Hi, I'd like us to make a small camera quadcopter for beginners, sold as a set with its own handheld remote: aircraft, guards, landing legs, a camera and the remote. Buyers are parents and hobby starters who fly indoors and on calm days outside, and watch the picture on their phone. Plan on 50,000 sets a year. It's a mid-priced toy, so cost matters a lot, but it mustn't feel disposable. The motors should outlast a couple of hundred flights.

It has to hover for 9 minutes with the camera on, weigh under 250 g in the air, and reach about 50 m from the pilot. With guards and legs fitted it should stand in 360 x 360 mm of shelf, 120 mm high. The camera must look anywhere from level to straight down, on command. Beginners will hit walls and furniture at walking pace, so a bump shouldn't end the day. Camera, legs and battery come off by hand, and blades and guards can be changed at home with small hand tools. If the link drops, it has to land itself. The remote takes ordinary AAA cells, holds phones up to 75 mm wide, and is no bigger than 170 x 95 x 50 mm with no phone in it.

We're a plastics moulder with an assembly hall and a small metal shop. Two limits: keep moulds with side slides down to a handful, because they tie up our toolmakers, and nobody on the line can solder inside a shell. Leads have to arrive finished and plug in.

**Design reasoning**

## What nine minutes in the air asks for

The first mass budget is 160 g flying. Once walls and fixings are sized, the aircraft comes to about 184 g, so I size the power for that.

- Lift in hover: 0.184 × 9.81 = 1.8 N, or 0.45 N a rotor.
- Full throttle: 330 g of lift, 1.8 times the weight, or 0.81 N a rotor.
- Energy: 24 W × 0.15 h = 3.6 Wh. A 1,200 mAh cell at 3.7 V holds 4.4 Wh, so 81% is used and the rest is for landing.
- Bump: 0.2 kg at a walking pace of 1.4 m/s carries 0.2 J, which the guards should absorb by bending.

## Choices that set the layout

| Question | Chosen | Rejected, and why |
|---|---|---|
| Arms | Fixed X, 172 × 161 mm between motors | Folding arms: the fixed X already fits the shelf, so four hinges buy nothing |
| Rotor | 124 mm | 100 mm: hover power rises with 1/diameter, to about 30 W, and 3.6 Wh lasts 7 minutes |
| Drive | Brushless outrunner, direct | Small geared brushed motors: 200 flights are 30 hours, which is long for their brushes, and gears add wear |
| Blades | Two a rotor, each on its own pivot | Rigid propeller: a knock goes straight into blade and bearings |
| Phone clamp | Two stages of 40 mm | One slide: it is 76 mm long to fit the case, and a 75 mm phone needs about 70 mm of travel, which leaves only 6 mm in the case |

Guards have an outer radius of 74 mm, so the plan is 2 × (86 + 74) = 320 mm by 2 × (80.5 + 74) = 309 mm.

## Four rotors, from torque to cell

A rotor needs 4.9 mN m at 7,500 rpm to hover and 8.8 mN m at 10,000 rpm flat out. A 4,500 rpm/V winding gives 60 / (2π × 4,500) = 2.1 mN m/A, so 4.5 A gives 9.5 mN m. At 10,000 rpm it needs 2.2 V of back-EMF plus 4.5 A × 0.17 ohm, together 3.0 V. The loaded cell still holds about 3.15 V. That leaves 0.15 V. The transistor in the controller's feed takes 4.5 A × 0.01 ohm = 0.045 V of it, and about 0.1 V is left for the controller and the leads, so full throttle has to be tested.

The bell carries the blades and the steel ring with twelve magnets, so drive torque never passes through the shaft. The 2 mm shaft runs in two flanged bearings. Its head stops the bell from lifting off, and an E-clip holds the rotor in with 0.2 mm of end float. The air gap is 0.15 mm, so stator seat and bearing bore are cut in one chucking.

Each blade turns on a shouldered screw that leaves it 0.15 mm of play. Speed throws the blades out, and a knock folds them.

## A body that is also the frame

Two shells form hollow arms. Full thrust bends an arm at its neck with only 0.81 N × 24 mm = 19.4 N mm, so moulding and knocks set the 0.9 mm wall, not flight. Twelve screws from below close the shells and leave none of their heads on top.

The speed controllers are 15 mm wide and the arm necks 14 mm, so they lie at the arm roots, over vents. The battery slides into the belly through a tail door. The flight board sits above it, centred between the rotors to suit its inertial chip.

The guards' spokes run more than 4 mm under the blades, then rise 9.5 mm outside the tips. The rim therefore lies in the rotor's plane, about 7 mm outside the tips, where it meets a wall first.

## A camera that looks down and lets go

The ball turns between an arm and a cheek. A 2 g servo inside it stalls at 20 mN m; 20 g held 10 mm off the axis would need 2 mN m. The ball's nose swings lowest about half way through the tilt, where it stays about 8 mm off the ground, and this sets the leg length. Standing height comes to about 110 mm, over the blades.

The bracket slides into two hooks under the belly. A detent should let go at about 10 N, some fifty times the camera's weight, so it stays on in flight and a hand can still draw it off forward. The legs snap into sockets and should let go at about 20 N.

## The remote and its phone clamp

A sleeve runs in the case and a slide in the sleeve. Each keeps more than 30 mm of guidance when fully out, and the clamp opens to 85 mm. One extension spring inside the slide pulls up to an estimated 9.5 N. A flap on the jaw swings up 82° to meet the phone's edge. Three AAA cells supply one board with two stick modules and six switches.

## Pieces, materials and processes

| Pieces | Material | Process, and what it asks |
|---|---|---|
| Shells, door, camera housing, remote, keys | ABS | Injection moulded: thin even walls, draft, windows whose edges lean so that the mould halves shut |
| Guards, skids | PP | Injection moulded; it bends rather than cracks |
| Blades, lamp lenses | PC | Injection moulded; left- and right-hand blades |
| Motor base, bell | Aluminium A380 | Die-cast, then fits turned and threads tapped |
| Flux ring | Mild steel | Turned from tube, nickel-plated |
| Shaft | Stainless 420 | Headed, grooved, hardened, ground |
| Blade screws | C10C steel | Headed, thread rolled |
| Clamp and cell springs | Spring steel | Coiled, plated |
| Cell contacts | Steel DC01 | Stamped, plated |
| Boards | FR4 | Etched, reflowed |
| Pads | Foam, rubber | Die-cut |

Only two moulds need side action: the camera arm, for its servo socket and hollow pivot, and the stick bezel, for the grooves over its beads.

Bought in: wound stators, magnets, bearings, servo, lens and WiFi modules, stick modules, switches, feed transistors, battery, plugs and screws.

## Leads that only plug in

Hover draws 24 / 3.7 = 6.5 A and full throttle 18.5 A. The battery plug is rated 15 A, with 30 A peaks, and the 25C cell gives 30 A. Each controller takes a four-pole lead from the flight board and has keyed headers for motor and lamp. Motor and lamp leads lie in slots in the arms' ribs. The camera lead passes through the hollow pivot to a socket in the belly. Every soldered joint is made on the bench. The remote's two supply leads have their contacts inside the cell bay and the board outside it. A 2 mm hole in the bay's roof would pass only the bare lead, whose last joint would then be soldered at the open case. So each lead arrives soldered to its contact and ends in a plug of 3.9 × 3 mm, which passes a hole of 4.3 × 3.4 mm and goes into a header on top of the board. Neither lead is long enough to reach the other's header, so the poles can't be swapped.

The link is 2.4 GHz with a wire aerial at each end; infrared would not serve outdoors at 50 m. If the link is lost for a second, the aircraft levels and descends under power by its barometer.

## Building it, and mending it

Lenses, lamp boards, camera socket and bay roof go into the lower shell, then controllers, flight board and motors, and then the leads are plugged in. Door and power key follow, and the upper shell closes over them. Guards, blades, camera and skids go on from outside, so all of them can be changed without opening the body. The layout also shows a second camera and a third skid lying loose beside the aircraft; a sold set has one camera and two skids.

## Against the brief

The model below still lacks one change, the aircraft's larger cell, and this holds up its release.

| Target | Verdict |
|---|---|
| Under 250 g flying | About 184 g estimated, without wires or board components; to be weighed |
| 9 minutes | Missed on paper: reached only at 184 g, which leaves out wires and board components; to be tested |
| 360 × 360 × 120 mm | Met: 320 × 309 × about 110 mm |
| 50 m, landing on a lost link | To be tested |
| 200 flights, bumps at walking pace | To be tested |
| Camera level to straight down | Met: 0 to 90° |
| Camera, legs, battery off by hand | Provided for; release forces to be tested |
| Blades and guards with small tools | Met for tools: hex key and screwdriver; the key breaks the blade screws' thread locker, so spare blades must come with fresh screws |
| Phones to 75 mm | Met for width: opens to 85 mm; only about 9 mm of thickness fits under the lips, which must be raised if phones are to stay in thick cases; whether they should is still to be settled |
| Remote within 170 × 95 × 50 mm | Met: 154 × 83 × 44 mm over sticks and shoulder keys |
| Few moulds with slides | Met: two |
| No soldering in the shell, leads that plug in | Met, in the aircraft and the remote |
| Mid-priced | Not costed; parts, moulds and assembly have to be priced at 50,000 sets a year before release |

Mass is the main weak spot. The aircraft is 15% over its budget, and another 15 g would raise hover to about 27 W and cut the flight to 8 minutes. The cell must therefore grow to suit the weighed aircraft: those 15 g ask for 27 W × 0.15 h / 0.81 / 3.7 V = 1.35 Ah, before the larger cell's own weight, and the bay may have to grow too. The remote will probably weigh nearer 150 g than its budget of 115 g. The phone flap stays put only by 0.08 mm of tightness on its pins, which is within moulding spread, so I have the steel that forms the jaw's pin slots left wide and ground down to suit at the first trial. If the speed controllers stayed live until the battery is unplugged, a fault could start a rotor while someone changes a blade. So the flight board has a transistor in each controller's feed, which conducts only while the board is on, and the power key cuts off all four. The manual has blades changed with the aircraft switched off.

design.py (build123d, millimetres) builds the pieces and their assembly, and ends with product, the parts list, where each made piece names the folder of its shop programs. Its other words: bodies: what moves as one, the first standing still; joins: how the copies of a body hold; joints: a tree, each at 0 in the pose drawn; after: joints that move first; holds_by: the pair that keeps a setting, or hand, or load; loose: taken away before the rest moves; stops: copies that meet at the end of a range; springs: their two ends; cables: drawn only; order: each copy with the way it comes from, and how far; show: about six seconds of the product at work; beside: lies by the product; limbs: a latch, tab or flap that bends as part of its piece; yearly: how many are made in a year; spec: the ratings, loads, sizes and flows of such a product; drives: what moves each axis; tools: tool points with their payload; balances: it walks, flies, swims or balances. Part 1 of 3:

FILE: design.py
"""Toy camera quadcopter with four brushless outrunners, its ball camera and its remote."""

import functools
import math

from build123d import *


# ---- Airframe. Its own z = 0 is the seam between the shells, and the nose points to +x.
MOTOR_X, MOTOR_Y = 86, 80.5
ARM = math.hypot(MOTOR_X, MOTOR_Y)
ARM_ANGLE = math.degrees(math.atan2(MOTOR_Y, MOTOR_X))
UPPER, LOWER = 1, -1
WALL, DRAFT = 0.9, 0.7
INSIDE_RADIUS, SHUT_OFF = 0.5, 3  # in the inside corners of thin walls; the lean of a window's edge, where the mould's halves shut on each other
POD_TOP, POD_BOTTOM = 6, 7.5
CROWN = {UPPER: (17.5, POD_TOP, 106), LOWER: (15, POD_BOTTOM, 72)}  # height in the middle, at the pods, and from which radius it is level
CREASE = {UPPER: 16, LOWER: 25}  # slope at which the flanks meet the crown
SIDE_WAIST = [((0, 34.5), (0, 18), (0, 20)), ((12, 35.9), (13.5, 21), (13.5, 23))]  # seam, upper crease, lower crease
END_WAIST = [((37, 0), (19.5, 0), (22, 0)), ((38.8, 13.5), (23, 13.5), (25, 13))]
ARM_ROWS = [(49, 12, 4, 6), (66, 8.9, 2.4, 4.5), (82, 7.5, 2.3, 4.1), (95, 7.2, 3.6, 4.1), (102, 8.4, 4.7, 5.2), (108, 11, 7, 7.9)]  # along the arm; half widths in the same order
POD_RADII = (13, 11.2, 10.8)
MOTOR_OPENING, POD_COLLAR, POD_LUG = 20.4, (22.2, 1.6), (7.4, 4.2)
LIP_INSET, LIP_HEIGHT, LIP_PLAY = 0.5, 1, 0.08
NECK, NECK_MARK = 93.5, 6.6
MID_ARM, WAIST_SCREW = 68, (8, 28)
BOSS, PILOT, SCREW_HOLE, HEAD_ROOM, HEAD_BOSS, HEAD_FLOOR = 3.8, 1.35, 2, 3.6, 5.4, 1.5  # for 1.7 mm thread-forming screws
PEDESTAL, PEDESTAL_TOP, MOTOR_SEAT = 16.4, 1.6, 2.5
VENTS, VENT = (34, 37.5, 41), (1.6, 6)  # under the speed controllers
WIRE_Y, WIRE_SLOT = 4.3, (1, 3.5)  # the ribs across each arm are slotted for its wires

BELLY, BAY_FRONT, BAY_REAR, BAY_WIDTH, BAY_TOP = -17.3, 33, -34.4, 31.2, -6.5
BAY_CORNER, BAY_MOUTH = 2.5, Plane((BAY_REAR, 0, BELLY + WALL), z_dir=(1, 0, math.tan(math.radians(SHUT_OFF))))  # its open end leans
BATTERY, BATTERY_X, PULL_TAB, BATTERY_PAD = (54, 30, 7.8), 4.8, (11.6, 9, 2.6), (10, 14, 3)
HINGE_X, HINGE_Z, HINGE_PIN, HINGE_Y, DOOR_WALL, DOOR_SWING = -35.9, -1.6, 2.4, 17, 1.7, 110
LATCH_X, LATCH_END, LATCH_WIDTH, LATCH_THICK, LATCH_BEND, BARB = -26, -23.5, 18, 1, 9, 0.8  # the tongue is short, so that the battery slides out under it when the door is open
LATCH_TIP, LATCH_DROP = 2, 0.8
DOOR_FACE, DOOR_WIDTH = [(HINGE_X + HINGE_PIN / 2 - 0.03, HINGE_Z), (BAY_REAR - 0.1, BELLY - 0.1)], BAY_WIDTH + 0.3
ROOF, ROOF_X = (53, 33.6, WALL), 2.5
POWER_KEY, POWER_SEAT, KEY_TRAVEL, KEY_PLAY = (5, 3.2), 35.3, 0.3, 0.3
POWER_SWITCH, POWER_X = (1.6, 4.6, 3.4, 1), POWER_SEAT - KEY_PLAY - 5.3

FLIGHT_Z, FLIGHT_THICK, FLIGHT_HOLE = -3.3, 0.8, (11, 18.6)
FLIGHT_OUTLINE = [(33, 7), (22, 7), (19, 9.5), (19, 22.5)]  # one quarter
PIGTAIL, FEED_AT, BAROMETER, FLIGHT_ANTENNA = (-29.5, 0), (16.2, 15.8), (24, 0), (0, 20.5)
FEED_SWITCH, FEED_SWITCH_AT = (3.3, 3.3, 0.8), (10.5, 13)  # a transistor in each speed controller's feed
# Keyed plugs: the socket's length, width, height and mouth, and how far the plug stands out of it
BATTERY_PLUG = (9.6, 4.8, 7, 4.5, 4.5)  # BT3.0
FEED_PLUG, MOTOR_PLUG, POWER_PITCH = (9.9, 4.5, 6, 4.5, 2.3), (7.9, 4.5, 6, 4.5, 2.3), 2  # four and three poles
CAMERA_PLUG, LAMP_PLUG, SIGNAL_PITCH = (6.75, 3.2, 7, 2.8, 1.4), (4.25, 3.2, 4.2, 2.8, 1.4), 1.25  # four poles on a lead, and a header of two
CAMERA_SOCKET, SOCKET_SEAT, SOCKET_FLANGE = (-3.5, -19.4), -11.4, (8.8, 1)  # its mouth stands out of the belly
SENSOR = (2.5, 2, 0.95)  # BMP280
FOAM, FOAM_CORNER, POLE_Y = (7, 7, 3), 1.5, 2
ESC, ESC_AT, ESC_Z, ESC_SCREW, ESC_PEG = (27, 15, 0.8), 43, -2.4, (2, 0), (-7.3, -5)
ESC_INNER, ESC_PAD_X, ESC_IN, ESC_MOTOR, ESC_LAMP = -12, -10.5, (-5.4, -1.8, 1.8, 5.4), (12.3, -1.5), (12.3, 5)  # inner end, holes for its lead, and its two headers
LAMP_AT, LENS, LAMP_BOARD, LAMP_PADS, LAMP_PEGS = 81, (14, 4.4), (14, 4.4, 0.8), (-5.2, -3.6), (-1.2, 5)
LAMP_Z = -POD_BOTTOM + WALL + 1.2
PEG, PEG_TIP, GATE_PEG = 1.7, LAMP_Z + LAMP_BOARD[2] + 0.1, (61.5, 1)  # the upper shell is fed through a peg in each arm, whose tip hangs free

# ---- Motor: a 1503 outrunner, 9 slots and 12 poles. Its own z = 0 is the face that it is screwed down by.
BASE, BASE_THICK, MOTOR_PCD, LEAD_NOTCH = 19.4, 2.4, 10, (6.4, 4)
BASE_WINDOW, BASE_SPOKE = (4.4, 8.2), 4
TUBE, TUBE_TOP, STATOR_SEAT = 6.5, 7, 7.5
STATOR, STATOR_Z, STATOR_HEIGHT, SLOTS, COIL_END = 15, 3.9, 3, 9, 1.1
POLES, MAGNET, AIR_GAP = 12, (0.55, 3.8, 22), 0.15  # thickness, height, degrees of arc: a comb spaces them while the glue sets
BELL, BELL_TOP, BELL_THICK, BELL_RIM, BELL_HUB = 18, 11, 2.4, 1.4, 3.6
WINDOW_RADII, BRIDGE, SPOKE, SPOKE_ANGLE = (3.1, 7.4), 4, 1.1, 25
RING_BORE, RING_HEIGHT, RING_SOCKET = 17, 6, 2.1  # bore and depth of the socket for the bell's spigot
YOKE_BORE = STATOR + 2 * (AIR_GAP + MAGNET[0])  # leaves 0.8 of iron behind the magnets
SHAFT, SHAFT_END, PRESS_SEAT, SHAFT_HEAD = 2, -2.3, 7.8, (3, 0.5)
GROOVE, CLIP_GROOVE, CLIP_THICK = 1.5, 0.45, 0.4  # groove for an E-clip DIN 6799 1.5
SHIM, END_FLOAT, SEAT_CHAMFER = (3.2, 0.2), 0.2, 0.2  # the shim keeps the clip off the bearing's outer ring
BEARING, BEARING_FLANGE, INNER_RING, BEARING_SEAT = (5, 2.5), (6.2, 0.6), 3, 4.99  # MF52ZZ in an N7 bore
HUB_FACE, GROOVE_TOP = TUBE_TOP + BEARING_FLANGE[1], -BEARING_FLANGE[1] - SHIM[1] - END_FLOAT
THREAD, PITCH = 1.6, 0.35  # M1.6
PRESS, CRUSH, GLUE_GAP = 0.02, 0.1, 0.04

# ---- Blades and guards
PIVOT_RADIUS, ROOT, ROOT_THICK, ROOT_PLAY = 5, 6.4, 2, 0.15
SHOULDER, PIVOT_HEAD, PIVOT_SOCKET, PIVOT_THREAD, THREAD_RELIEF = 2.4, (3.8, 1.2), (1.5, 0.9), 2.4, (1.7, 0.6)
BLADE_ROWS = [  # from the pivot: trailing edge, leading edge, height, pitch in degrees, thickness
    (1, -2.8, 2.8, 1, 0, 1.7), (9, -4.8, 6.4, 2.2, 15, 1.5), (17, -6.4, 9.1, 3.2, 19, 1.3), (25, -6.8, 10, 3.3, 16, 1.2),
    (33, -6.5, 9.7, 3.2, 13, 1.2), (41, -5.7, 8.4, 3.1, 10.5, 1.2), (49, -4.6, 6.2, 3, 9, 1.2), (57, -3, 3.2, 3, 8, 1.2)]
TIP_RADIUS = 5
CAMBER = 0.04  # of the chord
GUARD_RADIUS, GUARD_BAR, GUARD_SPOKE, GUARD_THICK, GUARD_ANGLE = 74, 4.8, 4.3, 2.8, 45
GUARD_SIDE = [(1.2, 0), (12.6, 58), (24, 73)]  # outer edge of a side spoke
GUARD_HUB, GUARD_COLLAR, GUARD_BORE = 16.5, 12.6, 9.9
GUARD_RISE = (62.5, 69.3, 9.5)  # outside the blade tips the spokes rise to the rim, which lies in the rotor's plane
GUARD_PLATE, GUARD_WEB, WEB_DEPTHS, GUARD_SKIRT = 1.2, 1.5, (6.3, 4.8, 3.4), 12.9  # each bar is a T: deep at the root, at the knee and in the rim; a skirt hugs the pod
GUARD_ROOTS = (GUARD_HUB + 3.6, 42)  # between these radii the spokes' plates thin from the hub's thickness
GUARD_SLOT, GUARD_SCREWS, GUARD_SEAT, COLLAR_END = (42.5, 11, 1.4, 1.4), (12, 15.8), 1.6, -2
LUG_AT = sum(GUARD_SCREWS) / 2 + 0.5

# ---- Skid. Its own y = 0 is the shoulder that bears on the body.
LEG_OUTSIDE = [(48.8, 0), (52.7, -26), (53.8, -52)]
LEG_INSIDE = [(33.8, 0), (41.8, -27), (44.6, -54.6)]
SKID_BOTTOM, SKID_CORNER, FOOT = -62.6, 10, (40.3, 11.5, 1.7)
SKID_DEPTH, SKID_TAPER, SKID_ROUND, SKID_WALL, SKID_RIB = 7.8, 2.8, 3.4, 1, 0.9  # deepest at the shoulders
TAB, TAB_HEIGHT, TAB_NECK, TAB_THICK, TAB_HEAD = (35, 46.2), 4.8, 2.3, 5.4, 48
TAB_POST, TAB_WINDOWS = 1.1, (1.3, 3.5)
SNAP_ARM, SNAP_SLIT, SNAP_BARB, SNAP_ANGLE = (6.6, 11), 0.9, 0.6, 55  # both sides of each socket spring into the tab's windows, and let go at a pull of about 20 N
TAB_MIDDLE = sum(TAB) / 2
STUB_Y, STUB_Z, STUB, STUB_CORNER = 39, -26.2, (17.6, 10), 3.4
STUB_X = (LEG_OUTSIDE[0][0] + LEG_INSIDE[0][0]) / 2
SEAM = FOOT[2] - SKID_BOTTOM - STUB_Z

# ---- Camera. Its own origin is the middle of the ball; it looks along +x and tilts about y.
BALL = 21.5
BIG_HUB, SMALL_HUB = [(16, 13.4), (22.5, 11)], [(-18, 8.8), (-25.5, 7.6)]  # y, radius
NOSE_X, NOSE, NOSE_TAPER, CHIN = 23, (24.4, 17, -19.8), 11, (-7, 21)  # width, top and bottom at its root; where the chin breaks, and by what angle
LENS_Z, LENS_HOLE, LENS_SEAT = 4.3, 7, 17
BALL_VENT, VENT_LEAN, AIR_SLOT = (14.4, 12, 2.2, 5), 25, (19.3, -12)
BALL_SCREW, WIFI, WIFI_X, WIFI_Y, WIFI_SCREWS = (-4, 13.6), (22, 20, 1), -9, -1.5, [(-9.5, 7), (6.5, -7)]
SERVO, SERVO_Z, SERVO_EAR, SPLINE = (8.4, 14.5, 16.2), -3.9, (10, 1, 21.2), (3.8, 3.4, 20)  # 2 g servo; tips, roots and teeth of its spline
DRIVE_PIVOT, IDLE_PIVOT, PIVOT_PLAY, HUB_WALL, SPIGOT = 9, 8, 0.3, 1.6, 0.5
BRACKET_TOP, BRACKET_DEPTH, BRACKET_LEFT, ARM_INSIDE = 38.2, 10, -19.1, 23
BRACKET = [(BRACKET_LEFT, BRACKET_TOP), (5, BRACKET_TOP), (32, 12), (32, 0), (ARM_INSIDE, 0), (ARM_INSIDE, 11.5), (13, 22.3), (0, 22.3), (0, 29.4), (6, 29.4), (2.5, 32.6), (BRACKET_LEFT, 32.6)]
DRUM, TRUNNION = (15, 22.2, 29.5), [(14.5, 32.2), (11.5, 41)]
CHEEK, CHEEK_THICK, CHEEK_DEPTH, CHEEK_WALL = [(-31.2, -14), (-31.2, 8), (BRACKET_LEFT, 18.5), (BRACKET_LEFT, 32.4)], 2.8, 24, 1.1
CHEEK_SCREW_X, CHEEK_SCREW_Z = -2.1, (24.8, 29.2)
SHOE, SHOE_Y, SHOE_PLAY, CAMERA_X = (17, 13, 1.5), -7, 0.05, 14  # the wedge that slides into the belly: how far it reaches back, its width and its thickness
SHOE_DRAFT, SHOE_FRONT = 0.55, BRACKET_DEPTH / 2 - 1.3  # the hooks run on into the arm, past the camera's weight
MOUNT, HOOK, HOOK_REACH = BELLY - 0.8, 1.4, 1.6  # the belly is thicker where the camera hangs
CATCH, CATCH_ANGLE, CATCH_TONGUE, CATCH_ROOT = 0.9, 45, (11.4, 10, 1.1), 1.6  # a detent, which a pull of about 10 N overcomes
CAMERA_Z = MOUNT - SHOE_PLAY - BRACKET_TOP

# ---- Remote. Its own z = 0 is its back.
REMOTE, REMOTE_CORNERS, CASE_WALL = (154, 79), (15, 19), 1.4
CASE_RADIUS = CASE_WALL / 2  # in its inside corners
SPLIT, LEDGE, JAW_TOP, FACE = 17.5, 20.7, 27.2, 32.5
STEP, STEP_BEVEL, STEP_CORNER = [(38, -21.5), (28, -11.3)], 1.2, 8
PANEL_SEAM, SEAM_GROOVE, JAW_PANELS, GRIP_GROOVES, GRIP_PITCH = 18.5, 0.5, -32, 7, 4.5
THUMB_NOTCH, LAMP_HOLE = (4, 16), (24.7, 16.5, 2.4)
STICK, STICK_TILT, BEZEL, BEZEL_HOLE, DOME, KNOB = (51.5, 10), 25, 36, 33, 15, 9.4
STICK_Z, STICK_TOP, LEVER, POT_OFFSET = FACE - 11, FACE + 11, (4, 3, 18), 9.4  # 16 mm thumb stick with a 4 mm lever
BEZEL_SKIRT = (13.6, 14.7, -3.6)  # the radii and the level of its hidden end
BEZEL_OVAL = (33.7, 31.9)  # the skirt's outline along and across its two beads
SKIRT_ANGLE = 16  # the dome ends this far above its pivot, and clears the board's parts with both axes at full throw
KEYS, KEY, KEY_TOP = [(27.5, -2), (42, -14.5)], 10.4, FACE + 1.8
SWITCH, SIDE_SWITCH, SWITCH_STANDS, SIDE_SWITCH_Y = (6, 6, 3.6, 3.4), (7.2, 6, 4, 3.4), 1.4, 29.4  # length, width, height, plunger
SHOULDER_X, SHOULDER_KEY, SHOULDER_CURVE = 56, (21.5, 6.4), [(-11, 40.8), (-6, 42.6), (0, 43.1), (6, 42.7), (11, 40.9)]
RADIO_Z, RADIO_THICK, RADIO, RADIO_NOTCH = 14.1, 1, (142, -21, 34.5), (19.3, 24.08)
RADIO_TOP = RADIO_Z + RADIO_THICK
CASE_SCREWS, RADIO_SCREW, SUPPLY_AT, RADIO_ANTENNA = [(66, -15), (32, 29)], (25, -16), [(-24.5, -8), (24.5, 8)], (-42, 32)
SUPPLY_HOLE, SUPPLY_NOTCH = (3.4, 4.3, -2.35), (4, 2.6, 9.8)  # the holes pass the supply leads' plugs; notches in the board keep the leads off the clamp's sleeve
CELL, CELL_PITCH, CELL_Z, CELL_Y, CELL_BAY = (10.3, 44.3), 10.8, 7.1, -3.3, (32.6, 12.6)  # IEC R03 (AAA)
COVER, COVER_SCREW_Y, COVER_TAB_X = (36, -35.3, 26), -31.6, 9
CONTACT, CONTACT_CORNER, CONTACT_Z, PIP, CONTACT_BARB = (7.6, 10.8, 0.3), 0.5, CASE_WALL + 0.15, (2.4, 1.1), (0.3, 6.6, 8.4)
CELL_SPRING, CELL_SPRING_WIRE, CELL_SPRING_FREE, CELL_SPRING_FITTED = 5.6, 0.5, 7.2, 4.4  # 3 N on the shortest cell and 4.7 N on the longest
BAY_LENGTH = CELL[1] + CELL_SPRING_FITTED + PIP[1] + 2 * CONTACT[2]
# The phone clamp telescopes: a sleeve runs in the case, and the slide in the sleeve. It opens to 85 between its pads.
STAGE_TRAVEL, SLIDE_ENDS, SLIDE_LUG, SLIDE_PLAY, SLIDE_WALL = 40, (-38.1, 38), 4, 0.1, 1
SLEEVE, SLEEVE_Z, SLEEVE_TOP, SLEEVE_LUG, SLEEVE_LIP = 31.6, 15.55, LEDGE - CASE_WALL - SLIDE_PLAY, 2, 9
SLIDE, SLIDE_CROWN, SLIDE_FLANGE, SLIDE_TOP, JAW_SCREW = 28.6, 25, 1.4, 22.2, (1.5 * GRIP_PITCH, -35.2)
SLIDE_Z, STAGE_STOP = SLEEVE_Z + SLIDE_WALL + 0.05, SLIDE_ENDS[1] - SLIDE_LUG - STAGE_TRAVEL
JAW_RIM, JAW_GAP, JAW_TONGUE, JAW_RIBS = LEDGE + 0.2, 1.8, (62, 10, 1.8), (30, 46, 60, 68)
CLAMP_PAD, PAD_X, PAD_Y, PAD_Z, STEP_LIP = (24, 8, 1), 55, STEP[0][1] - JAW_GAP + 1, FACE - 5.5, (29, 3.8, 1.2)  # rubber pads, under two lips of the face
FLAP_THICK, KNUCKLE, FLAP_PIN, FLAP_PLAY, FLAP_SWING, TRAY_FLOOR = 1.6, 2.4, (2.4, 2.2), 0.2, 82, 1.2
FLAP_LIP, FLAP_PAD_Y, FLAP_GRIP = 3.1, -22.6, 0.08  # its pins are so much wider than their eyes, whose friction keeps it where it is set
FLAP_GATE, GATE_ROOM = 16, 0.8  # where the knuckle is fed, clear of the slide, and the room for the gate's mark
FLAP_Y = JAW_PANELS + KNUCKLE * math.tan(math.radians(FLAP_SWING / 2))
FLAP_Z, TRAY = JAW_TOP - KNUCKLE, JAW_TOP - FLAP_THICK
SPRING, SPRING_WIRE, SPRING_POSTS, SPRING_POST = 4.4, 0.5, (-33, 33.5), 2.8
SPRING_Z, SPRING_FITTED = SLIDE_Z + SPRING / 2 + 0.05, SPRING_POSTS[1] - SPRING_POSTS[0] - SPRING_POST

ROTOR_POSE = [(75, 119, -71), (124, 84, -115), (67, 87, -65), (86, 84, -85)]
BLADE_FOLD = [(-172, 88), (-162, 98), (-92, 162), (-73, 187), (-148, 112), (-176, 84), (-130, 130), (-141, 119)]  # each swings until it meets its partner
REMOTE_AT, LOOSE_CAMERA_AT, LOOSE_CAMERA_TURN, LOOSE_SKID_AT = (-264, 76), (-266, -28), (17.2, -5), (-262, -76.5)

CORNERS = [(-1, 1), (1, 1), (1, -1), (-1, -1)]
ARMS = [Rot(0, 0, math.degrees(math.atan2(y * MOTOR_Y, x * MOTOR_X))) for x, y in CORNERS]
PODS = [arm * Pos(ARM, 0) for arm in ARMS]
GUARDS = [Pos(x * MOTOR_X, y * MOTOR_Y) * Rot(0, 0, y * (90 - x * (90 - GUARD_ANGLE))) for x, y in CORNERS]
SKIDS = [Rot(0, 0, turn) * Pos(0, -STUB_Y, STUB_Z) * Rot(90, 0, 0) * Pos(0, 0, -SKID_DEPTH / 2) for turn in (0, 180)]  # the pair fitted under the arms
ALONG_X = Location(Plane.YZ)  # local x, y, z lie along y, z, x
ALONG_Y = Location(Plane.ZX)  # local x, y, z lie along z, x, y
CUT = Mode.SUBTRACT


def four(x, y):
    return [(sx * x, sy * y) for sx, sy in CORNERS]


def both(*points):
    return [(side * x, y) for x, y in points for side in (-1, 1)]


def on_arms(along, across=0):
    return [arm * Pos(along, across) for arm in ARMS]


def tan(degrees):
    return math.tan(math.radians(degrees))


SHELL_SCREWS = [*on_arms(NECK), *on_arms(MID_ARM), *(Pos(*p) for p in four(*WAIST_SCREW))]
MOTOR_SCREWS = [Rot(0, 0, 120 * k) * Pos(MOTOR_PCD / 2, 0) for k in range(3)]


# ---------------------------------------------------------------- Moulded features, set at the current locations


def peg(d, root, tip, draft=DRAFT, mode=Mode.ADD):
    """A boss or hole along z: d across at its tip, wider toward its root."""
    radii = (d / 2 + abs(tip - root) * tan(draft), d / 2)[:: 1 if tip > root else -1]
    with Locations((0, 0, (root + tip) / 2)):
        if draft:
            Cone(*radii, abs(tip - root), mode=mode)
        else:
            Cylinder(d / 2, abs(tip - root), mode=mode)


def pilot(mouth, floor, d=PILOT):
    """The hole for a thread-forming screw, d across at half its depth, with its lead-in."""
    peg(d - abs(floor - mouth) * tan(DRAFT), mouth, floor, mode=CUT)
    peg(d, mouth, mouth + math.copysign(0.3, floor - mouth), 40, CUT)


def block(length, width, root, tip, corner=0, edge=0, draft=DRAFT, mode=Mode.ADD):
    """A rib, pad or pocket along z: length by width at its tip, wider toward its root; edge rounds the tip."""
    grow = abs(tip - root) * tan(draft)
    with BuildPart() as pad:
        with BuildSketch(Plane((0, 0, root), x_dir=(1, 0, 0), z_dir=(0, 0, tip - root))):
            if corner:
                RectangleRounded(length + 2 * grow, width + 2 * grow, corner + grow)
            else:
                Rectangle(length + 2 * grow, width + 2 * grow)
        extrude(amount=abs(tip - root), taper=draft)
        if edge:
            fillet(pad.edges().group_by(Axis.Z)[-1 if tip > root else 0], edge)
    add(pad.part, mode=mode)


def rooted(room, fittings, radius=INSIDE_RADIUS, where=lambda root: True):
    """A room less the bosses and ribs that stand in it, with a radius round their roots."""
    rest = room - fittings
    return rest.fillet(radius, [edge for edge in new_edges(room, fittings, combined=rest) if where(edge.center())])


# ---------------------------------------------------------------- The body's skin


def crown(side, radius):
    middle, pod, level = CROWN[side]
    return pod + (middle - pod) * math.cos(math.pi / 2 * min(radius / level, 1)) ** 2


def stations(side):
    """Seam and crease in plan, for one quarter: from the side waist round the pod to the nose."""
    k = 1 if side == UPPER else 2
    turned = lambda along, across: Vector(along, across).rotate(Axis.Z, ARM_ANGLE)
    waist = lambda rows: [(Vector(row[0]), Vector(row[k])) for row in rows]
    arm = lambda way: [(turned(row[0], way * row[1]), turned(row[0], way * row[k + 1])) for row in ARM_ROWS]
    pod = [[turned(ARM, 0) + turned(r, 0).rotate(Axis.Z, angle) for r in (POD_RADII[0], POD_RADII[k])] for angle in range(100, -101, -25)]
    return waist(SIDE_WAIST) + arm(1) + pod + arm(-1)[::-1] + waist(END_WAIST)[::-1]


def contour(side, inset, level):
    """A quarter of a line round the flank: level 0 is the seam and 1 the crease; between them the flank is a parabola."""
    rows, ends, run = stations(side), [Vector(1, 0), Vector(0, -1)], [0]
    for a, b in zip(rows, rows[1:]):
        run.append(run[-1] + (b[0] - a[0]).length)
    points = []
    seam_line = Edge.make_spline([seam for seam, _ in rows], ends, parameters=run, scale=False)
    for seam, crease in rows:
        inward = seam_line.tangent_at(seam).cross(Vector(0, 0, 1))
        seam, crease = seam + inward * inset, crease + inward * inset * math.sin(math.radians(CREASE[side]))
        height = crown(side, crease.length) - inset
        full = max(2 - 1.9 * tan(CREASE[side]) * (crease - seam).length / height, 1.35)
        points.append(seam + (crease - seam) * (0.1 * level + 0.9 * level**2) + Vector(0, 0, side * height * (full * level - (full - 1) * level**2)))
    return Edge.make_spline(points, ends, parameters=run, scale=False)


def quarters(shape):
    half = [shape, shape.mirror(Plane.XZ)]
    return half + [s.mirror(Plane.YZ) for s in half]


@functools.cache
def hull(side, inset=0):
    """One half of the body: a turned crown, trimmed by the lofted flank. With an inset it is the room inside, and passes the seam."""
    _, pod, level = CROWN[side]
    past = -side * (LIP_HEIGHT + 0.1 if inset else 0)
    with BuildPart() as dome:
        with BuildSketch(Plane.XZ):
            with BuildLine():
                top = Spline([(level * k / 6, side * (crown(side, level * k / 6) - inset)) for k in range(7)], tangents=[(1, 0), (1, 0)])
                Polyline(top @ 1, (ARM + 20, side * (pod - inset)), (ARM + 20, past), (0, past), top @ 0)
            make_face()
        revolve(axis=Axis.Z)
    flank = Shell.make_loft([Wire([contour(side, inset, t)]) for t in (-0.2, 0.12, 0.44, 0.76, 1.08)]).face()
    return min(dome.part.solid().split(Shell(quarters(flank)), keep=Keep.ALL), key=lambda s: s.bounding_box(optimal=False).size.X)


def cove(length, width, corner, place, side, inset=0):
    """The radius round the root of a boss or socket of this section, which stands across a crease of the skin. Its edges run out inside both walls."""
    skin, away, r = hull(side, inset), -side if inset else side, INSIDE_RADIUS
    count, rings = max(24, round(1.5 * (length + width))), []
    for out, up in ((1.8 * r, -0.16 * r), (0.35 * r, 0.35 * r), (-0.16 * r, 1.8 * r), (-0.7 * r, -0.7 * r)):
        outline = Wire.make_rect(length - 2 * corner, width - 2 * corner).offset_2d(corner + out) if length > 2 * corner else Wire.make_circle(corner + out)
        plan = [(place * Pos(outline @ (k / count))).position for k in range(count)]
        roots = [max((hit for hit, _ in skin.find_intersection_points(Axis(p, (0, 0, 1)))), key=lambda hit: side * hit.Z) for p in plan]
        rings.append(Wire([Edge.make_spline([root + Vector(0, 0, away * up) for root in roots], periodic=True, parameters=list(range(count + 1)))]))
    return Solid(Shell([Shell.make_loft(rings[:3]).face(), *Shell.make_loft([rings[2], rings[3], rings[0]], ruled=True).faces()])).fix()


def seam_prism(inset, z0, z1):
    return Solid.extrude(Pos(0, 0, z0) * Face(Wire(quarters(contour(UPPER, inset, 0)))), (0, 0, z1 - z0))


def power_window():
    with Locations(ALONG_X):
        block(POWER_KEY[0] + 0.4, POWER_KEY[1] + 0.4, POWER_SEAT - 1, POWER_SEAT + 4, corner=1, draft=0, mode=CUT)


def make_upper_shell():
    top, pegs = CROWN[UPPER][0], [*on_arms(*GATE_PEG), *(at for x in LAMP_PEGS for at in on_arms(LAMP_AT + x))]
    with BuildPart() as bosses:
        with Locations(*SHELL_SCREWS[:4], *SHELL_SCREWS[8:]):
            peg(BOSS, top, 0)
        with Locations(*four(WAIST_SCREW[0], WAIST_SCREW[1] + 4)):
            block(0.9, 6, top, 2)
        with Locations(*ARMS[:2]):
            block(78, 0.9, top, 11.5)  # the arms' spines cross under the crown, and lead the melt there
        with Locations(*pegs):
            peg(PEG, top, PEG_TIP)
    with BuildPart() as fittings:
        with Locations(*on_arms(MID_ARM)):
            peg(BOSS, top, 0)
        with Locations((HINGE_X - 1, HINGE_Y), (HINGE_X - 1, -HINGE_Y)):
            block(5, 1.4, top, 0)  # keeps the door's pins down
        with Locations((POWER_SEAT + 2, 0)):
            block(4, POWER_KEY[0] + 3, top, 0)
        with Locations(*GUARDS), Locations((GUARD_SCREWS[0], 0)):
            block(5, 4, top, 0)
    with BuildPart() as collar:  # the guard closes its ring round the motor
        peg(POD_COLLAR[0], POD_TOP - 0.3, POD_TOP + POD_COLLAR[1], 2)
        split(bisect_by=Plane.YZ.offset(COLLAR_END - 0.15), keep=Keep.BOTTOM)
    with BuildPart() as shell:
        add(hull(UPPER))
        with Locations(*GUARDS):
            add(collar.part)
            with Locations((LUG_AT, 0)):
                block(*POD_LUG, 0, POD_TOP, corner=2, draft=2)  # lug for the guard
        add(rooted(hull(UPPER, WALL), bosses.part) - fittings.part, mode=CUT)
        boss_root = BOSS + 2 * crown(UPPER, MID_ARM) * tan(DRAFT)
        add(quarters(cove(boss_root, boss_root, boss_root / 2, on_arms(MID_ARM)[1], UPPER, WALL)))
        add(seam_prism(LIP_INSET - LIP_PLAY, -1, LIP_HEIGHT + LIP_PLAY) - seam_prism(WALL + 0.3, -2, 2), mode=CUT)
        with Locations(*pegs):
            peg(PEG, 0, PEG_TIP)  # they reach down past the seam, and the outer two of each arm hold its lamp board
        with Locations(*PODS):
            peg(MOTOR_OPENING, -1, POD_TOP + POD_COLLAR[1] + 1, 0, CUT)
        for places, depth in ((SHELL_SCREWS[:4], 5), (SHELL_SCREWS[4:], 7.8)):
            with Locations(*places):
                pilot(0, depth)
        with Locations(*GUARDS), Locations(*[(r, 0) for r in GUARD_SCREWS]):
            pilot(POD_TOP, POD_TOP - 4, 1.1)
        with Locations(*on_arms(NECK)):  # the round mark over each neck screw
            peg(NECK_MARK - 0.2, crown(UPPER, NECK) - 0.6, crown(UPPER, NECK) + 0.6, 5)
        power_window()
    return shell.part


def battery_box(inset):
    """The belly's box. Inside, it runs out through the tail, where the door closes it."""
    rear, front = BAY_REAR - (10 if inset else 2), BAY_FRONT - inset
    with BuildPart() as box:
        with Locations(((rear + front) / 2, 0)):
            block(front - rear, BAY_WIDTH + 2 * (WALL - inset), 2 if inset else -4, BELLY + inset, draft=1)
        fillet([e for e in box.edges() if e.center().X > rear + 1 and e.center().Z < -5], BAY_CORNER - inset)
        if not inset:
            split(bisect_by=BAY_MOUTH)
    return box.part


def stubs(inset, floor):
    """The skids' four sockets under the arms, down to a floor over their ends."""
    with BuildPart() as sockets:
        with Locations(*four(STUB_X, STUB_Y)):
            block(STUB[0] - 2 * inset, STUB[1] - 2 * inset, -2 if inset else -3, STUB_Z + floor, corner=STUB_CORNER - inset, draft=1)
    return sockets.solids()


def belly_coves():
    """The radii round the roots of the belly's box and of the skids' sockets, which their draft has widened there."""
    bay, stub = (-CROWN[LOWER][0] / 1.5 - BELLY) * tan(1), (-POD_BOTTOM - STUB_Z) * tan(1)
    return [cove(BAY_FRONT - BAY_REAR + 2 * bay, BAY_WIDTH + 2 * (WALL + bay), BAY_CORNER, Pos((BAY_FRONT + BAY_REAR) / 2, 0), LOWER),
            *quarters(cove(STUB[0] + 2 * stub, STUB[1] + 2 * stub, STUB_CORNER + stub, Pos(STUB_X, STUB_Y), LOWER))]


def snap_slits():
    """The slits that free a springy arm in both sides of each socket."""
    with BuildPart() as slits:
        with Locations(*four(TAB_MIDDLE, STUB_Y)), GridLocations(SNAP_ARM[0] + SNAP_SLIT, TAB_THICK + 3, 2, 2):
            block(SNAP_SLIT, 3.4, STUB_Z - 1, STUB_Z + SNAP_ARM[1], draft=SHUT_OFF)
    return slits.solids()


def shoe(play=0, over=0):
    """The camera's wedge-shaped shoe, about the middle of the arm's top; with play, and room over it, it is its way in the hooks."""
    grow = (SHOE[0] + SHOE_FRONT) * tan(SHOE_DRAFT)
    with BuildPart() as wedge:
        with Locations(ALONG_X), Locations((SHOE_Y, (over - SHOE[2]) / 2 - grow)):
            block(SHOE[1] + 2 * play, SHOE[2] + 2 * play + over, SHOE_FRONT - play, -SHOE[0], draft=SHOE_DRAFT)
    return wedge.part


def hook_bars(top):
    """Both hooks of the camera, up to a height, before the shoe's way is cut. They lean all round, and so do the windows over them."""
    drop, length = SHOE[2] + HOOK + 0.3, SHOE[0] + SHOE_FRONT - SHOE_PLAY
    lean = (drop + 0.2) * tan(SHUT_OFF)
    with BuildPart() as bars:
        with Locations((CAMERA_X - SHOE[0] + length / 2, SHOE_Y)), GridLocations(0, SHOE[1] + HOOK - HOOK_REACH, 1, 2):
            block(length - 2 * lean, HOOK + HOOK_REACH - lean, top, MOUNT - drop, draft=SHUT_OFF)
    return bars.solids()


def hook_windows():
    """The room over both hooks' ledges, which runs on through the belly's floor."""
    return [bar & Pos(CAMERA_X, 0, MOUNT - SHOE_PLAY) * shoe(SHOE_PLAY, 4) for bar in hook_bars(BELLY + 2)]


def catch_tongue():
    """The camera's detent: its tip hangs clear of the battery, and its ramp bears on the arm's front edge."""
    (length, width, thick), edge = CATCH_TONGUE, CAMERA_X + BRACKET_DEPTH / 2
    top, root = MOUNT - SHOE_PLAY, edge + length
    tip = edge + CATCH / tan(CATCH_ANGLE)
    with BuildPart() as tongue:
        with BuildSketch(Plane.XZ.offset(-SHOE_Y)):
            Polygon((edge - 0.2 / tan(CATCH_ANGLE), top + 0.2), (tip, top - CATCH), (tip + 0.6, top - CATCH), (root + 0.6, BELLY + WALL - CATCH_ROOT), (root + 1.5, BELLY + WALL - 0.2), (root + 1.5, BELLY + WALL),
                    (root, BELLY + WALL), (tip + 0.6, top - CATCH + thick + 0.2), (edge - 0.2 / tan(CATCH_ANGLE), top - CATCH + thick + 0.4), align=None)
        extrude(amount=width / 2, both=True)
    return tongue.part


def make_lower_shell():
    floor, keel = -POD_BOTTOM + WALL, BELLY - 1
    with BuildPart() as bosses:
        with Locations(*SHELL_SCREWS):
            peg(HEAD_BOSS, keel, 0)
        with Locations(*on_arms(NECK), *on_arms(MID_ARM)):
            block(0.9, 20, keel, -0.5)
            with GridLocations(0, 2 * WIRE_Y, 1, 2):
                block(2, WIRE_SLOT[0], 0, -0.5 - WIRE_SLOT[1], mode=CUT)
        with Locations(*on_arms(ESC_AT + ESC_SCREW[0])):
            peg(BOSS, keel, ESC_Z)
    with BuildPart() as bay:
        with Locations(((BAY_FRONT - 40) / 2, 0)):
            block(BAY_FRONT + 40, BAY_WIDTH + 2 * WALL + 0.2, keel, BAY_TOP, corner=2)
        with Locations(*four(*FLIGHT_HOLE)):
            peg(BOSS, keel, BAY_TOP)
        with Locations(*four(FLIGHT_HOLE[0], (BAY_WIDTH / 2 + FLIGHT_HOLE[1]) / 2)):
            block(BOSS - 0.4, FLIGHT_HOLE[1] - BAY_WIDTH / 2, keel, BAY_TOP)
    with BuildPart() as fittings:
        with Locations(*on_arms(ESC_AT + ESC_PEG[0], ESC_PEG[1])):
            peg(2.6, keel, ESC_Z)
            peg(1.3, ESC_Z, ESC_Z + 1.4, 0)
        with Locations((HINGE_X - 1.5, HINGE_Y), (HINGE_X - 1.5, -HINGE_Y)):
            block(7.6, 4.8, keel, 0)
        with Locations((POWER_SEAT + 2, 0)):
            block(4, POWER_KEY[0] + 3, keel, 0)
    with BuildPart() as recess:  # under each motor seat
        peg(PEDESTAL - 2 * WALL, -POD_BOTTOM - 1, MOTOR_SEAT - PEDESTAL_TOP, 1)
        fillet(recess.edges().group_by(Axis.Z)[-1], INSIDE_RADIUS)
    with BuildPart() as hooks:  # the camera's shoe slides into these, until its arm meets their front ends
        add(hook_bars(BELLY + WALL / 2))
        with Locations((CAMERA_X + (SHOE_FRONT - SHOE[0]) / 2 - 1, SHOE_Y + 1.5)):
            block(SHOE[0] + SHOE_FRONT + 3, SHOE[1] + 5, BELLY + 0.5, MOUNT, corner=1, draft=0)
        with Locations((CAMERA_X - SHOE[0] + 1.5, SHOE_Y)), GridLocations(0, SHOE[1] / 2, 1, 2):
            peg(0.8, MOUNT + 0.1, MOUNT - SHOE_PLAY - (SHOE[0] + SHOE_FRONT) * tan(SHOE_DRAFT) - 0.02, 55)  # two pips press the shoe on to the ledges
    with BuildPart() as barbs:
        with BuildSketch(Plane.XZ), Locations((LATCH_X, BELLY)):  # for the door
            Polygon((0, 0.3), (-3.2, 0.3), (-3.2, 0), (-0.6, -BARB - 0.1), (0, -BARB - 0.1), align=None)
        extrude(amount=2, both=True)
    with BuildPart() as skid_barbs:
        side, seat = TAB_THICK / 2, TAB_WINDOWS[1]
        with BuildSketch(Plane.YZ):
            Polygon((side - SNAP_BARB, seat - SNAP_BARB / tan(SNAP_ANGLE)), (side - SNAP_BARB, seat - 0.7), (side + 0.3, TAB_WINDOWS[0] - 0.1), (side + 0.3, seat + 0.3 / tan(SNAP_ANGLE)), align=None)
            mirror(about=Plane.YZ)
        extrude(amount=SNAP_ARM[0] / 2 - SNAP_ARM[1] * tan(SHUT_OFF), both=True)
        Box(TAB_POST + 0.4, 20, 20, mode=CUT)
    with BuildPart() as shell:
        add([hull(LOWER), seam_prism(LIP_INSET, -0.4, LIP_HEIGHT), battery_box(0), *stubs(0, 0)])
        add(belly_coves())
        room = rooted(hull(LOWER, WALL), bay.part, where=lambda root: abs(root.X) < ROOF[0] / 2)
        add(rooted(room, bosses.part) - fittings.part, mode=CUT)
        with Locations(CAMERA_SOCKET):
            block(SOCKET_FLANGE[0] + 0.4, CAMERA_PLUG[1] + 2.2, SOCKET_SEAT, BELLY + 1.5, corner=1, draft=1)  # holds the camera's socket
        add([battery_box(WALL), *stubs(WALL, TAB_HEIGHT)], mode=CUT)
        add([hooks.part, barbs.part])
        with Locations(*PODS):  # motor seats
            peg(PEDESTAL, floor - WALL / 2, MOTOR_SEAT, 1)
            fillet(shell.edges(Select.NEW), INSIDE_RADIUS)
            add(recess.part, mode=CUT)
            peg(BEARING_FLANGE[0] + 0.2, 0, MOTOR_SEAT + 1, 0, CUT)
            with Locations(*MOTOR_SCREWS):
                peg(THREAD + 0.2, 0, MOTOR_SEAT + 1, 0, CUT)
        with Locations(*SHELL_SCREWS):
            peg(HEAD_ROOM, keel, -HEAD_FLOOR, mode=CUT)
            peg(SCREW_HOLE, -2, 1, 0, CUT)
        with Locations(*four(*FLIGHT_HOLE)):
            pilot(BAY_TOP, BAY_TOP - 5)
        with Locations(*on_arms(ESC_AT + ESC_SCREW[0])):
            pilot(ESC_Z, ESC_Z - 5)
        with BuildSketch(Plane.XY.offset(keel)):  # lamp windows and vents
            with Locations(*on_arms(LAMP_AT)):
                SlotOverall(*LENS)
            for along in VENTS:
                with Locations(*on_arms(along + 0.5)):
                    SlotOverall(VENT[1], VENT[0], rotation=90)
        extrude(amount=-keel - 5.5, mode=CUT)
        with Locations(CAMERA_SOCKET):
            block(CAMERA_PLUG[0] + 0.1, CAMERA_PLUG[1] + 0.1, SOCKET_SEAT + 1, keel, corner=0.3, draft=0.55, mode=CUT)
        add(hook_windows(), mode=CUT)
        with Locations((CAMERA_X + BRACKET_DEPTH / 2 + CATCH_TONGUE[0] / 2 - 0.6, SHOE_Y)):
            block(CATCH_TONGUE[0] + 1.2, CATCH_TONGUE[1] + 2, BELLY + WALL + 0.1, MOUNT - 1, draft=0, mode=CUT)
        add(catch_tongue())
        with Locations(*four((TAB[0] + TAB_HEAD) / 2, STUB_Y)):  # slots for the skids' tabs
            block(TAB_HEAD - TAB[0] + 0.2, TAB_THICK + 0.15, STUB_Z + TAB_HEIGHT + 1, STUB_Z - 1, draft=0, mode=CUT)
        add(snap_slits(), mode=CUT)
        with Locations(*[(x, y, STUB_Z) for x, y in four(TAB_MIDDLE, STUB_Y)]):
            add(skid_barbs.part)
        with BuildSketch(Plane.XZ), Locations((HINGE_X, HINGE_Z + 2)):  # cradles for the door's pins
            SlotCenterToCenter(4, HINGE_PIN + 0.3, rotation=90)
        extrude(amount=HINGE_Y + 1.2, both=True, mode=CUT)
        power_window()
    return shell.part


def door_edges():
    """The room between the door's edges, which lean in toward its latch."""
    with BuildPart() as room:
        with BuildSketch(Plane.YZ):
            Trapezoid(DOOR_WIDTH, 4 - BELLY, 90 - SHUT_OFF, rotation=180, align=(Align.CENTER, Align.MIN))
        extrude(amount=60, both=True)
    return room.part


def make_battery_door():
    half, inside, under = DOOR_WIDTH / 2, BAY_REAR - 0.1, BELLY - 0.1 - LATCH_THICK
    tongue = [(LATCH_END - LATCH_TIP, BELLY - 0.1), (LATCH_END, BELLY - 0.1 - LATCH_DROP), (LATCH_END, under - LATCH_DROP), (LATCH_END - LATCH_TIP, under)]  # its tip stands off the belly, for a nail
    with BuildPart() as door:
        with BuildSketch(Plane.XZ):
            with BuildLine():
                Polyline(*DOOR_FACE, *tongue, (inside - DOOR_WALL, under), (DOOR_FACE[0][0] - DOOR_WALL, HINGE_Z), close=True)
            make_face()
        extrude(amount=half, both=True)
        add(door_edges(), mode=Mode.INTERSECT)
        with BuildSketch(Plane.XY.offset(under - 2)):  # the latch is a narrow tongue
            with Locations((inside + 16, 0)):
                Rectangle(30, 2 * half + 2)
                Rectangle(30, LATCH_WIDTH, mode=CUT)
            with Locations((LATCH_X - 1.75, 0)):
                Rectangle(3.6, 4.4)
        extrude(amount=LATCH_THICK + 2.9, mode=CUT)
        with Locations((HINGE_X, 0, HINGE_Z)):
            Cylinder(HINGE_PIN / 2, 2 * (HINGE_Y + 1), rotation=(90, 0, 0))
    return door.part


def make_bay_roof():
    with BuildPart() as roof:
        with BuildSketch(Plane.XY.offset(BAY_TOP)):
            with Locations((ROOF_X, 0)):
                RectangleRounded(ROOF[0], ROOF[1], 3)
                with GridLocations(34, 0, 2, 1):
                    RectangleRounded(13, 24, 3, mode=CUT)
            with Locations(*four(*FLIGHT_HOLE)):
                Circle(2.6)
            with Locations((CAMERA_SOCKET[0], CAMERA_SOCKET[1] + 0.8)), GridLocations(SOCKET_FLANGE[0] - 1, 0, 2, 1):
                RectangleRounded(2.6, 5.4, 0.5)
        extrude(amount=ROOF[2])
        with Locations(*four(*FLIGHT_HOLE)):
            peg(4, BAY_TOP + ROOF[2], FLIGHT_Z, 2)
            peg(SCREW_HOLE, BAY_TOP, FLIGHT_Z, 0, CUT)
        with Locations((ROOF_X, 0)), GridLocations(ROOF[0] - 3, 0, 2, 1):
            block(1, 10, BAY_TOP + ROOF[2], FLIGHT_Z, draft=2)  # props under both ends of the board
        with Locations(CAMERA_SOCKET), GridLocations(SOCKET_FLANGE[0] - 1.2, 0, 2, 1):  # a fork keeps the camera's socket in its seat
            block(1.2, 2.6, BAY_TOP, SOCKET_SEAT + SOCKET_FLANGE[1], draft=1)
    return roof.part


def make_power_key():
    """Along z, from the face that bears on the switch."""
    with BuildPart() as key:
        block(POWER_KEY[0] + 2.4, POWER_KEY[1] + 1.6, 0, 1.1, corner=1, draft=0)
        block(*POWER_KEY, 1.1, 3.4, corner=0.9, edge=0.4, draft=1)
    return key.part


def make_lens():
    floor = -POD_BOTTOM + WALL
    with BuildPart() as lens:
        with BuildSketch(Plane.XY.offset(floor)):
            SlotOverall(LENS[0] + 2.2, LENS[1] + 2.2)
        extrude(amount=LAMP_Z + LAMP_BOARD[2] - floor)
        with BuildSketch(Plane.XY.offset(floor)):
            SlotOverall(LENS[0] - 0.2, LENS[1] - 0.2)
        extrude(amount=-WALL - 0.9)
        fillet(lens.edges().group_by(Axis.Z)[0], 0.8)
        with BuildSketch(Plane.XY.offset(LAMP_Z)):
            SlotOverall(LAMP_BOARD[0] + 0.2, LAMP_BOARD[1] + 0.2)
        extrude(amount=2, mode=CUT)
        with BuildSketch(Plane.XY.offset(LAMP_Z)):
            SlotOverall(LENS[0] - 2.2, LENS[1] - 2.2)
        extrude(amount=-1.9, mode=CUT)
    return lens.part


# ---------------------------------------------------------------- Guard, skid, blades


def dish_line(depths):
    """A line of the guard's profile, at these depths under its top at the root, at the knee and in the rim."""
    (start, end, rise), (root, knee, rim) = GUARD_RISE, depths
    lean = math.tan(math.atan2(rise, end - start) / 2)
    return [(0, GUARD_THICK - root), (GUARD_HUB + 4, GUARD_THICK - root), (start + knee * lean, GUARD_THICK - knee), (end + rim * lean, GUARD_THICK + rise - rim), (2 * GUARD_RADIUS, GUARD_THICK + rise - rim)]


def guard_dish(depths):
    """The turned shape that lies under such a line."""
    line = dish_line(depths)
    with BuildPart() as dish:
        with BuildSketch(Plane.XZ) as section:
            Polygon((0, -20), (line[-1][0], -20), *line[::-1], align=None)
            for corner, radius in zip(line[2:4], (3 + depths[1], max(2.5 - depths[2], 0.5))):
                fillet(section.vertices().sort_by_distance(corner)[0], radius)
        revolve(axis=Axis.Z)
    return Rot(0, 0, 180) * dish.part


def nearest(shape, *points):
    return [shape.vertices().sort_by_distance((x, way * y))[0] for x, y in points for way in (-1, 1)]

def make_guard():
    with BuildSketch() as fan:
        side = GUARD_SIDE + [(GUARD_RADIUS + 5, GUARD_SIDE[-1][1])]
        Polygon(*[(x, -y) for x, y in side], *side[:0:-1], align=None)
        Circle(GUARD_RADIUS, mode=Mode.INTERSECT)
        fillet(nearest(fan, GUARD_SIDE[2]), 9.4)
        fillet(nearest(fan, GUARD_SIDE[1]), 22)
    with BuildSketch() as windows:
        add(fan.sketch)
        offset(amount=-GUARD_BAR)
        Circle(GUARD_HUB, mode=CUT)
        Rectangle(2 * GUARD_RADIUS, GUARD_SPOKE, mode=CUT)
        fillet(nearest(windows, (GUARD_RADIUS, 2)), 9)
        fillet(nearest(windows, (GUARD_HUB, 2)), 6)
        fillet(nearest(windows, (9, 14)), 5)
    with BuildSketch() as plan:
        add(fan.sketch)
        Circle(GUARD_COLLAR)
        fillet(nearest(plan, (3.6, GUARD_COLLAR)), 6)
        add(windows.sketch, mode=CUT)
    with BuildSketch() as web_outside:
        add(fan.sketch)
        offset(amount=(GUARD_WEB - GUARD_BAR) / 2)
    with BuildSketch() as web_inside:
        add(fan.sketch)
        offset(amount=-(GUARD_WEB + GUARD_BAR) / 2)
        Circle(GUARD_SKIRT + GUARD_WEB, mode=CUT)
        Rectangle(2 * GUARD_RADIUS, GUARD_WEB, mode=CUT)
        with Locations((LUG_AT, 0)):
            SlotOverall(POD_LUG[0] + 2 * GUARD_WEB, POD_LUG[1] + 2 * GUARD_WEB, mode=CUT)
    top = GUARD_THICK + GUARD_RISE[2]
    with BuildPart() as webs:
        extrude(Pos(0, 0, top) * web_outside.sketch, amount=top + 5, dir=(0, 0, -1), taper=0.55)
        for face in web_inside.faces():
            extrude(Pos(0, 0, top) * face, amount=top + 5, dir=(0, 0, -1), taper=-0.55, mode=CUT)
        add(guard_dish([GUARD_PLATE / 2] * 3), mode=Mode.INTERSECT)
        add(guard_dish(WEB_DEPTHS), mode=CUT)
    with BuildPart() as roots:
        peg(2 * GUARD_ROOTS[0], GUARD_THICK, 0, math.degrees(math.atan2(GUARD_ROOTS[1] - GUARD_ROOTS[0], GUARD_THICK - GUARD_PLATE)))
    with BuildPart() as guard:
        extrude(plan.sketch, amount=top + 1)
        add(guard_dish([0] * 3), mode=Mode.INTERSECT)
        add(guard_dish([GUARD_PLATE] * 3) - roots.part, mode=CUT)
        upper = [f for f in guard.faces() if f.normal_at().Z > 0.1]
        fillet([e for f in upper for e in f.edges() if sum(e in g.edges() for g in upper) == 1], 0.8)
        add(webs.part)
        peg(2 * GUARD_BORE, -1, 5, 0, CUT)
        peg(2 * GUARD_SKIRT, -5, 0, 0.55, CUT)
        with Locations((LUG_AT, 0)):
            block(POD_LUG[0] + 0.1, POD_LUG[1] + 0.1, -5, 0, corner=2, draft=2, mode=CUT)  # the pod's lug keys it
        with Locations((COLLAR_END - 10, 0)):
            Box(20, 30, 10, mode=CUT)  # the collar is open toward the arm
        with Locations((GUARD_SLOT[0], 0)):
            length, width, depth = GUARD_SLOT[1:]
            block(length + 2, width + 1.8, GUARD_THICK - 1, GUARD_THICK - depth - 1, corner=1)
            block(length, width, GUARD_THICK + 1, GUARD_THICK - depth, mode=CUT)
        with Locations(*[(r, 0) for r in GUARD_SCREWS]):
            peg(1.6, -1, 5, 0, CUT)
            peg(2.9, 5, GUARD_SEAT, 0, CUT)
    return guard.part


def skid_outline():
    """The U, with its legs drawn on past the shoulders."""
    with BuildSketch() as outline:
        with BuildLine():
            outside, inside = ThreePointArc(*LEG_OUTSIDE), ThreePointArc(*LEG_INSIDE)
            tops = [leg @ 0 - (leg % 0) * 8 for leg in (outside, inside)]
            Polyline(outside @ 0, *tops, inside @ 0)
            heel = outside @ 1 + (outside % 1) * (LEG_OUTSIDE[-1][1] - SKID_BOTTOM) / -(outside % 1).Y
            Polyline(outside @ 1, heel, (0, SKID_BOTTOM), (0, LEG_INSIDE[-1][1]), inside @ 1)
        make_face()
        fillet(outline.vertices().sort_by_distance(heel)[0], SKID_CORNER)
        fillet(outline.vertices().sort_by_distance(LEG_INSIDE[-1])[0], 2.5)
        mirror(about=Plane.YZ)
    return outline.sketch


def skid_bar(inset):
    """Flat at the back; the rounded front falls from the shoulders to the feet."""
    with BuildSketch() as plan:
        add(skid_outline())
        if inset:
            offset(amount=-inset)
    with BuildPart() as bar:
        extrude(Face(plan.face().outer_wire()), amount=2 * SKID_DEPTH, taper=0.6)
        split(bisect_by=Plane((0, 0, SKID_DEPTH - inset), z_dir=(0, -tan(SKID_TAPER), 1)), keep=Keep.BOTTOM)
        fillet([e for e in bar.faces().sort_by(Axis.Z)[-1].edges() if e.center().Y < 5], SKID_ROUND - inset)
        split(bisect_by=Plane((0, -2 * inset, 0), z_dir=(0, -1, -tan(DRAFT))))
    return bar.part


def make_skid():
    low, window = (SKID_DEPTH - TAB_THICK) / 2, (TAB[1] - TAB[0] - 3 * TAB_POST) / 2
    with BuildPart() as ribs:  # down the middle of each leg
        top, knee, ankle = ((Vector(a) + Vector(b)) / 2 for a, b in zip(LEG_OUTSIDE, LEG_INSIDE))
        for a, b in ((top, knee), (knee, (knee + ankle) / 2)):
            with Locations(Location(Plane((a + b) / 2, x_dir=b - a, z_dir=(0, 0, 1)))):
                block((b - a).length + 1, SKID_RIB, SKID_DEPTH, 0)
        mirror(about=Plane.YZ)
    with BuildPart() as skid:
        add(skid_bar(0))
        with Locations(*both((FOOT[0], SKID_BOTTOM - FOOT[2] / 2 + 0.5))):
            block(FOOT[1], FOOT[2] + 1, 0, 3, corner=0.8, draft=0)
        add(skid_bar(SKID_WALL) - ribs.part, mode=CUT)  # open at the back
        with BuildSketch(Plane.XY.offset(low)):
            Polygon((TAB[0], -1), (TAB[1], -1), (TAB[1], TAB_NECK), (TAB_HEAD, TAB_NECK), (TAB_HEAD, TAB_HEIGHT - 0.5), (TAB_HEAD - 0.5, TAB_HEIGHT), (TAB[0] + 0.5, TAB_HEIGHT), (TAB[0], TAB_HEIGHT - 0.5), align=None)
            with Locations((TAB_MIDDLE, sum(TAB_WINDOWS) / 2)), GridLocations(window + TAB_POST, 0, 2, 1):
                Rectangle(window, TAB_WINDOWS[1] - TAB_WINDOWS[0], mode=CUT)
            mirror(about=Plane.YZ)
        extrude(amount=TAB_THICK)
    return skid.part


def blade_point(row, chord, lift):
    """A point on a section: chord runs from -1 at the trailing edge to 1 at the leading edge, lift is measured from the camber line."""
    along, trailing, leading, height, pitch, _ = row
    half = (leading - trailing) / 2
    return Vector(along, trailing + half * (1 + chord), height + half * chord * tan(pitch) + 2 * CAMBER * half * (pitch > 0) * max(1 - chord**2, 0) + lift)


def blade_section(row):
    """A cambered plate with round edges."""
    half, nose = row[5] / 2, row[5] / (row[2] - row[1])
    face = lambda way: [blade_point(row, way * chord, way * lift * half) for chord, lift in ((1 - nose, 0.88), (0, 1), (nose - 1, 0.88))]
    top, under = face(1), face(-1)
    arcs = [top, (top[2], blade_point(row, -1, 0), under[0]), under, (under[2], blade_point(row, 1, 0), top[0])]
    return Face(Wire([Edge.make_spline(list(points), parameters=[0, 1, 2]) for points in arcs]))


@functools.cache
def make_blade_a():
    """Turns anticlockwise, seen from above."""
    with BuildPart() as blade:
        loft([blade_section(row) for row in BLADE_ROWS])
        with BuildSketch():
            with Locations((BLADE_ROWS[-1][0], 0)):
                Rectangle(2 * TIP_RADIUS - 4, 4 * TIP_RADIUS)
            with Locations((BLADE_ROWS[-1][0] - TIP_RADIUS - 0.05, 0.2)):
                Circle(TIP_RADIUS, mode=CUT)
        extrude(amount=8, mode=CUT)
        peg(ROOT, 0, ROOT_THICK, 0)
        peg(SHOULDER + 0.2, -1, 3, 0, CUT)
    return blade.part


def make_blade_b():
    return mirror(make_blade_a(), Plane.XZ)


def make_blade_screw():
    """Its origin is the shoulder that seats on the bell, so that the blade stays free."""
    under = ROOT_THICK + ROOT_PLAY
    with BuildPart() as screw:
        peg(THREAD, 0, -PIVOT_THREAD, 0)
        peg(SHOULDER, 0, under, 0)
        peg(PIVOT_HEAD[0], under, under + PIVOT_HEAD[1], 0)
        chamfer(screw.edges().group_by(Axis.Z)[-1], 0.4)
        with BuildSketch(Plane.XY.offset(under + PIVOT_HEAD[1])):
            RegularPolygon(PIVOT_SOCKET[0] / 2, 6, major_radius=False)
        extrude(amount=-PIVOT_SOCKET[1], mode=CUT)
    return screw.part


# ---------------------------------------------------------------- Motor


def motor_base_body(stock=0):
    with BuildSketch(Plane.XY.offset(-stock)) as windows:
        Circle(BASE_WINDOW[1] - 0.15)
        Circle(BASE_WINDOW[0] + 0.15, mode=CUT)
        with PolarLocations(MOTOR_PCD / 2, len(MOTOR_SCREWS)):
            Rectangle(MOTOR_PCD, BASE_SPOKE + 0.3, mode=CUT)
        fillet(windows.vertices(), 0.9)
    with BuildPart() as base:
        peg(BASE - 0.2, -stock, BASE_THICK, 2.5)
        peg(STATOR_SEAT, BASE_THICK, STATOR_Z + stock, 3)
        peg(TUBE + 2 * stock - (0 if stock else GLUE_GAP), STATOR_Z, TUBE_TOP + stock, 2 if stock else 0)
        extrude(windows.sketch, amount=BASE_THICK + stock, mode=CUT)
        with Locations((-LEAD_NOTCH[0] - 3, 0)):
            block(6, LEAD_NOTCH[1], BASE_THICK + 0.5, -stock, corner=1, draft=3, mode=CUT)  # for the three leads
    return base.part


def make_motor_base():
    with BuildPart() as base:
        add(motor_base_body())
        peg(BEARING_SEAT, 0, TUBE_TOP, 0, CUT)
        for mouth, way in ((0, 1), (TUBE_TOP, -1)):
            peg(BEARING_SEAT, mouth, mouth + way * SEAT_CHAMFER, 45, CUT)
        with Locations(*MOTOR_SCREWS):
            peg(THREAD, 0, BASE_THICK, 0, CUT)
    return base.part


def bell_body(stock=0):
    under = BELL_TOP - BELL_THICK
    with BuildSketch(Plane.XY.offset(under)) as windows:
        Circle(WINDOW_RADII[1])
        Circle(WINDOW_RADII[0], mode=CUT)
        Rectangle(BELL, BRIDGE, mode=CUT)
        for way in (-1, 1):
            Rectangle(SPOKE, BELL, rotation=way * SPOKE_ANGLE, mode=CUT)
        fillet(windows.vertices(), 0.45)
    with BuildPart() as bell:
        peg(BELL - 0.1, BELL_TOP - BELL_RIM - stock, BELL_TOP, 2)
        chamfer(bell.edges().group_by(Axis.Z)[-1], 0.3)
        peg(RING_BORE + 2 * stock - GLUE_GAP, BELL_TOP - BELL_RIM, HUB_FACE - stock, 3 if stock else 0)  # the magnets stop on this spigot
        peg(2 * WINDOW_RADII[1] + 0.1, HUB_FACE - 1, under, 5, CUT)
        peg(BELL_HUB, under, HUB_FACE - stock, 5)
        extrude(windows.sketch, amount=BELL_THICK, mode=CUT)
    return bell.part


def make_bell():
    with BuildPart() as bell:
        add(bell_body())
        peg(SHAFT, 0, BELL_TOP, 0, CUT)
        peg(SHAFT_HEAD[0] + 0.1, BELL_TOP, BELL_TOP - SHAFT_HEAD[1], 0, CUT)
        with GridLocations(2 * PIVOT_RADIUS, 0, 2, 1):
            peg(THREAD, 0, BELL_TOP, 0, CUT)
            peg(THREAD_RELIEF[0], BELL_TOP, BELL_TOP - THREAD_RELIEF[1], 0, CUT)
    return bell.part


def make_flux_ring():
    with BuildPart() as ring:
        peg(BELL, 0, RING_HEIGHT, 0)
        peg(YOKE_BORE, 0, RING_HEIGHT, 0, CUT)
        peg(RING_BORE, RING_HEIGHT, RING_HEIGHT - RING_SOCKET, 0, CUT)
    return ring.part


def make_shaft():
    """It is pressed in until its head seats, which sets the rotor's end float."""
    with BuildPart() as shaft:
        peg(SHAFT, SHAFT_END, BELL_TOP, 0)
        chamfer(shaft.edges().group_by(Axis.Z)[0], 0.15)
        peg(SHAFT + PRESS, PRESS_SEAT, BELL_TOP, 0)
        peg(SHAFT_HEAD[0], BELL_TOP - SHAFT_HEAD[1], BELL_TOP, 0)
        peg(SHAFT + 1, GROOVE_TOP, GROOVE_TOP - CLIP_GROOVE, 0, CUT)
        peg(GROOVE, GROOVE_TOP, GROOVE_TOP - CLIP_GROOVE, 0)
    return shaft.part


def make_shim():
    with BuildPart() as shim:
        peg(SHIM[0], 0, SHIM[1], 0)
        peg(SHAFT + 0.05, 0, SHIM[1], 0, CUT)
    return shim.part
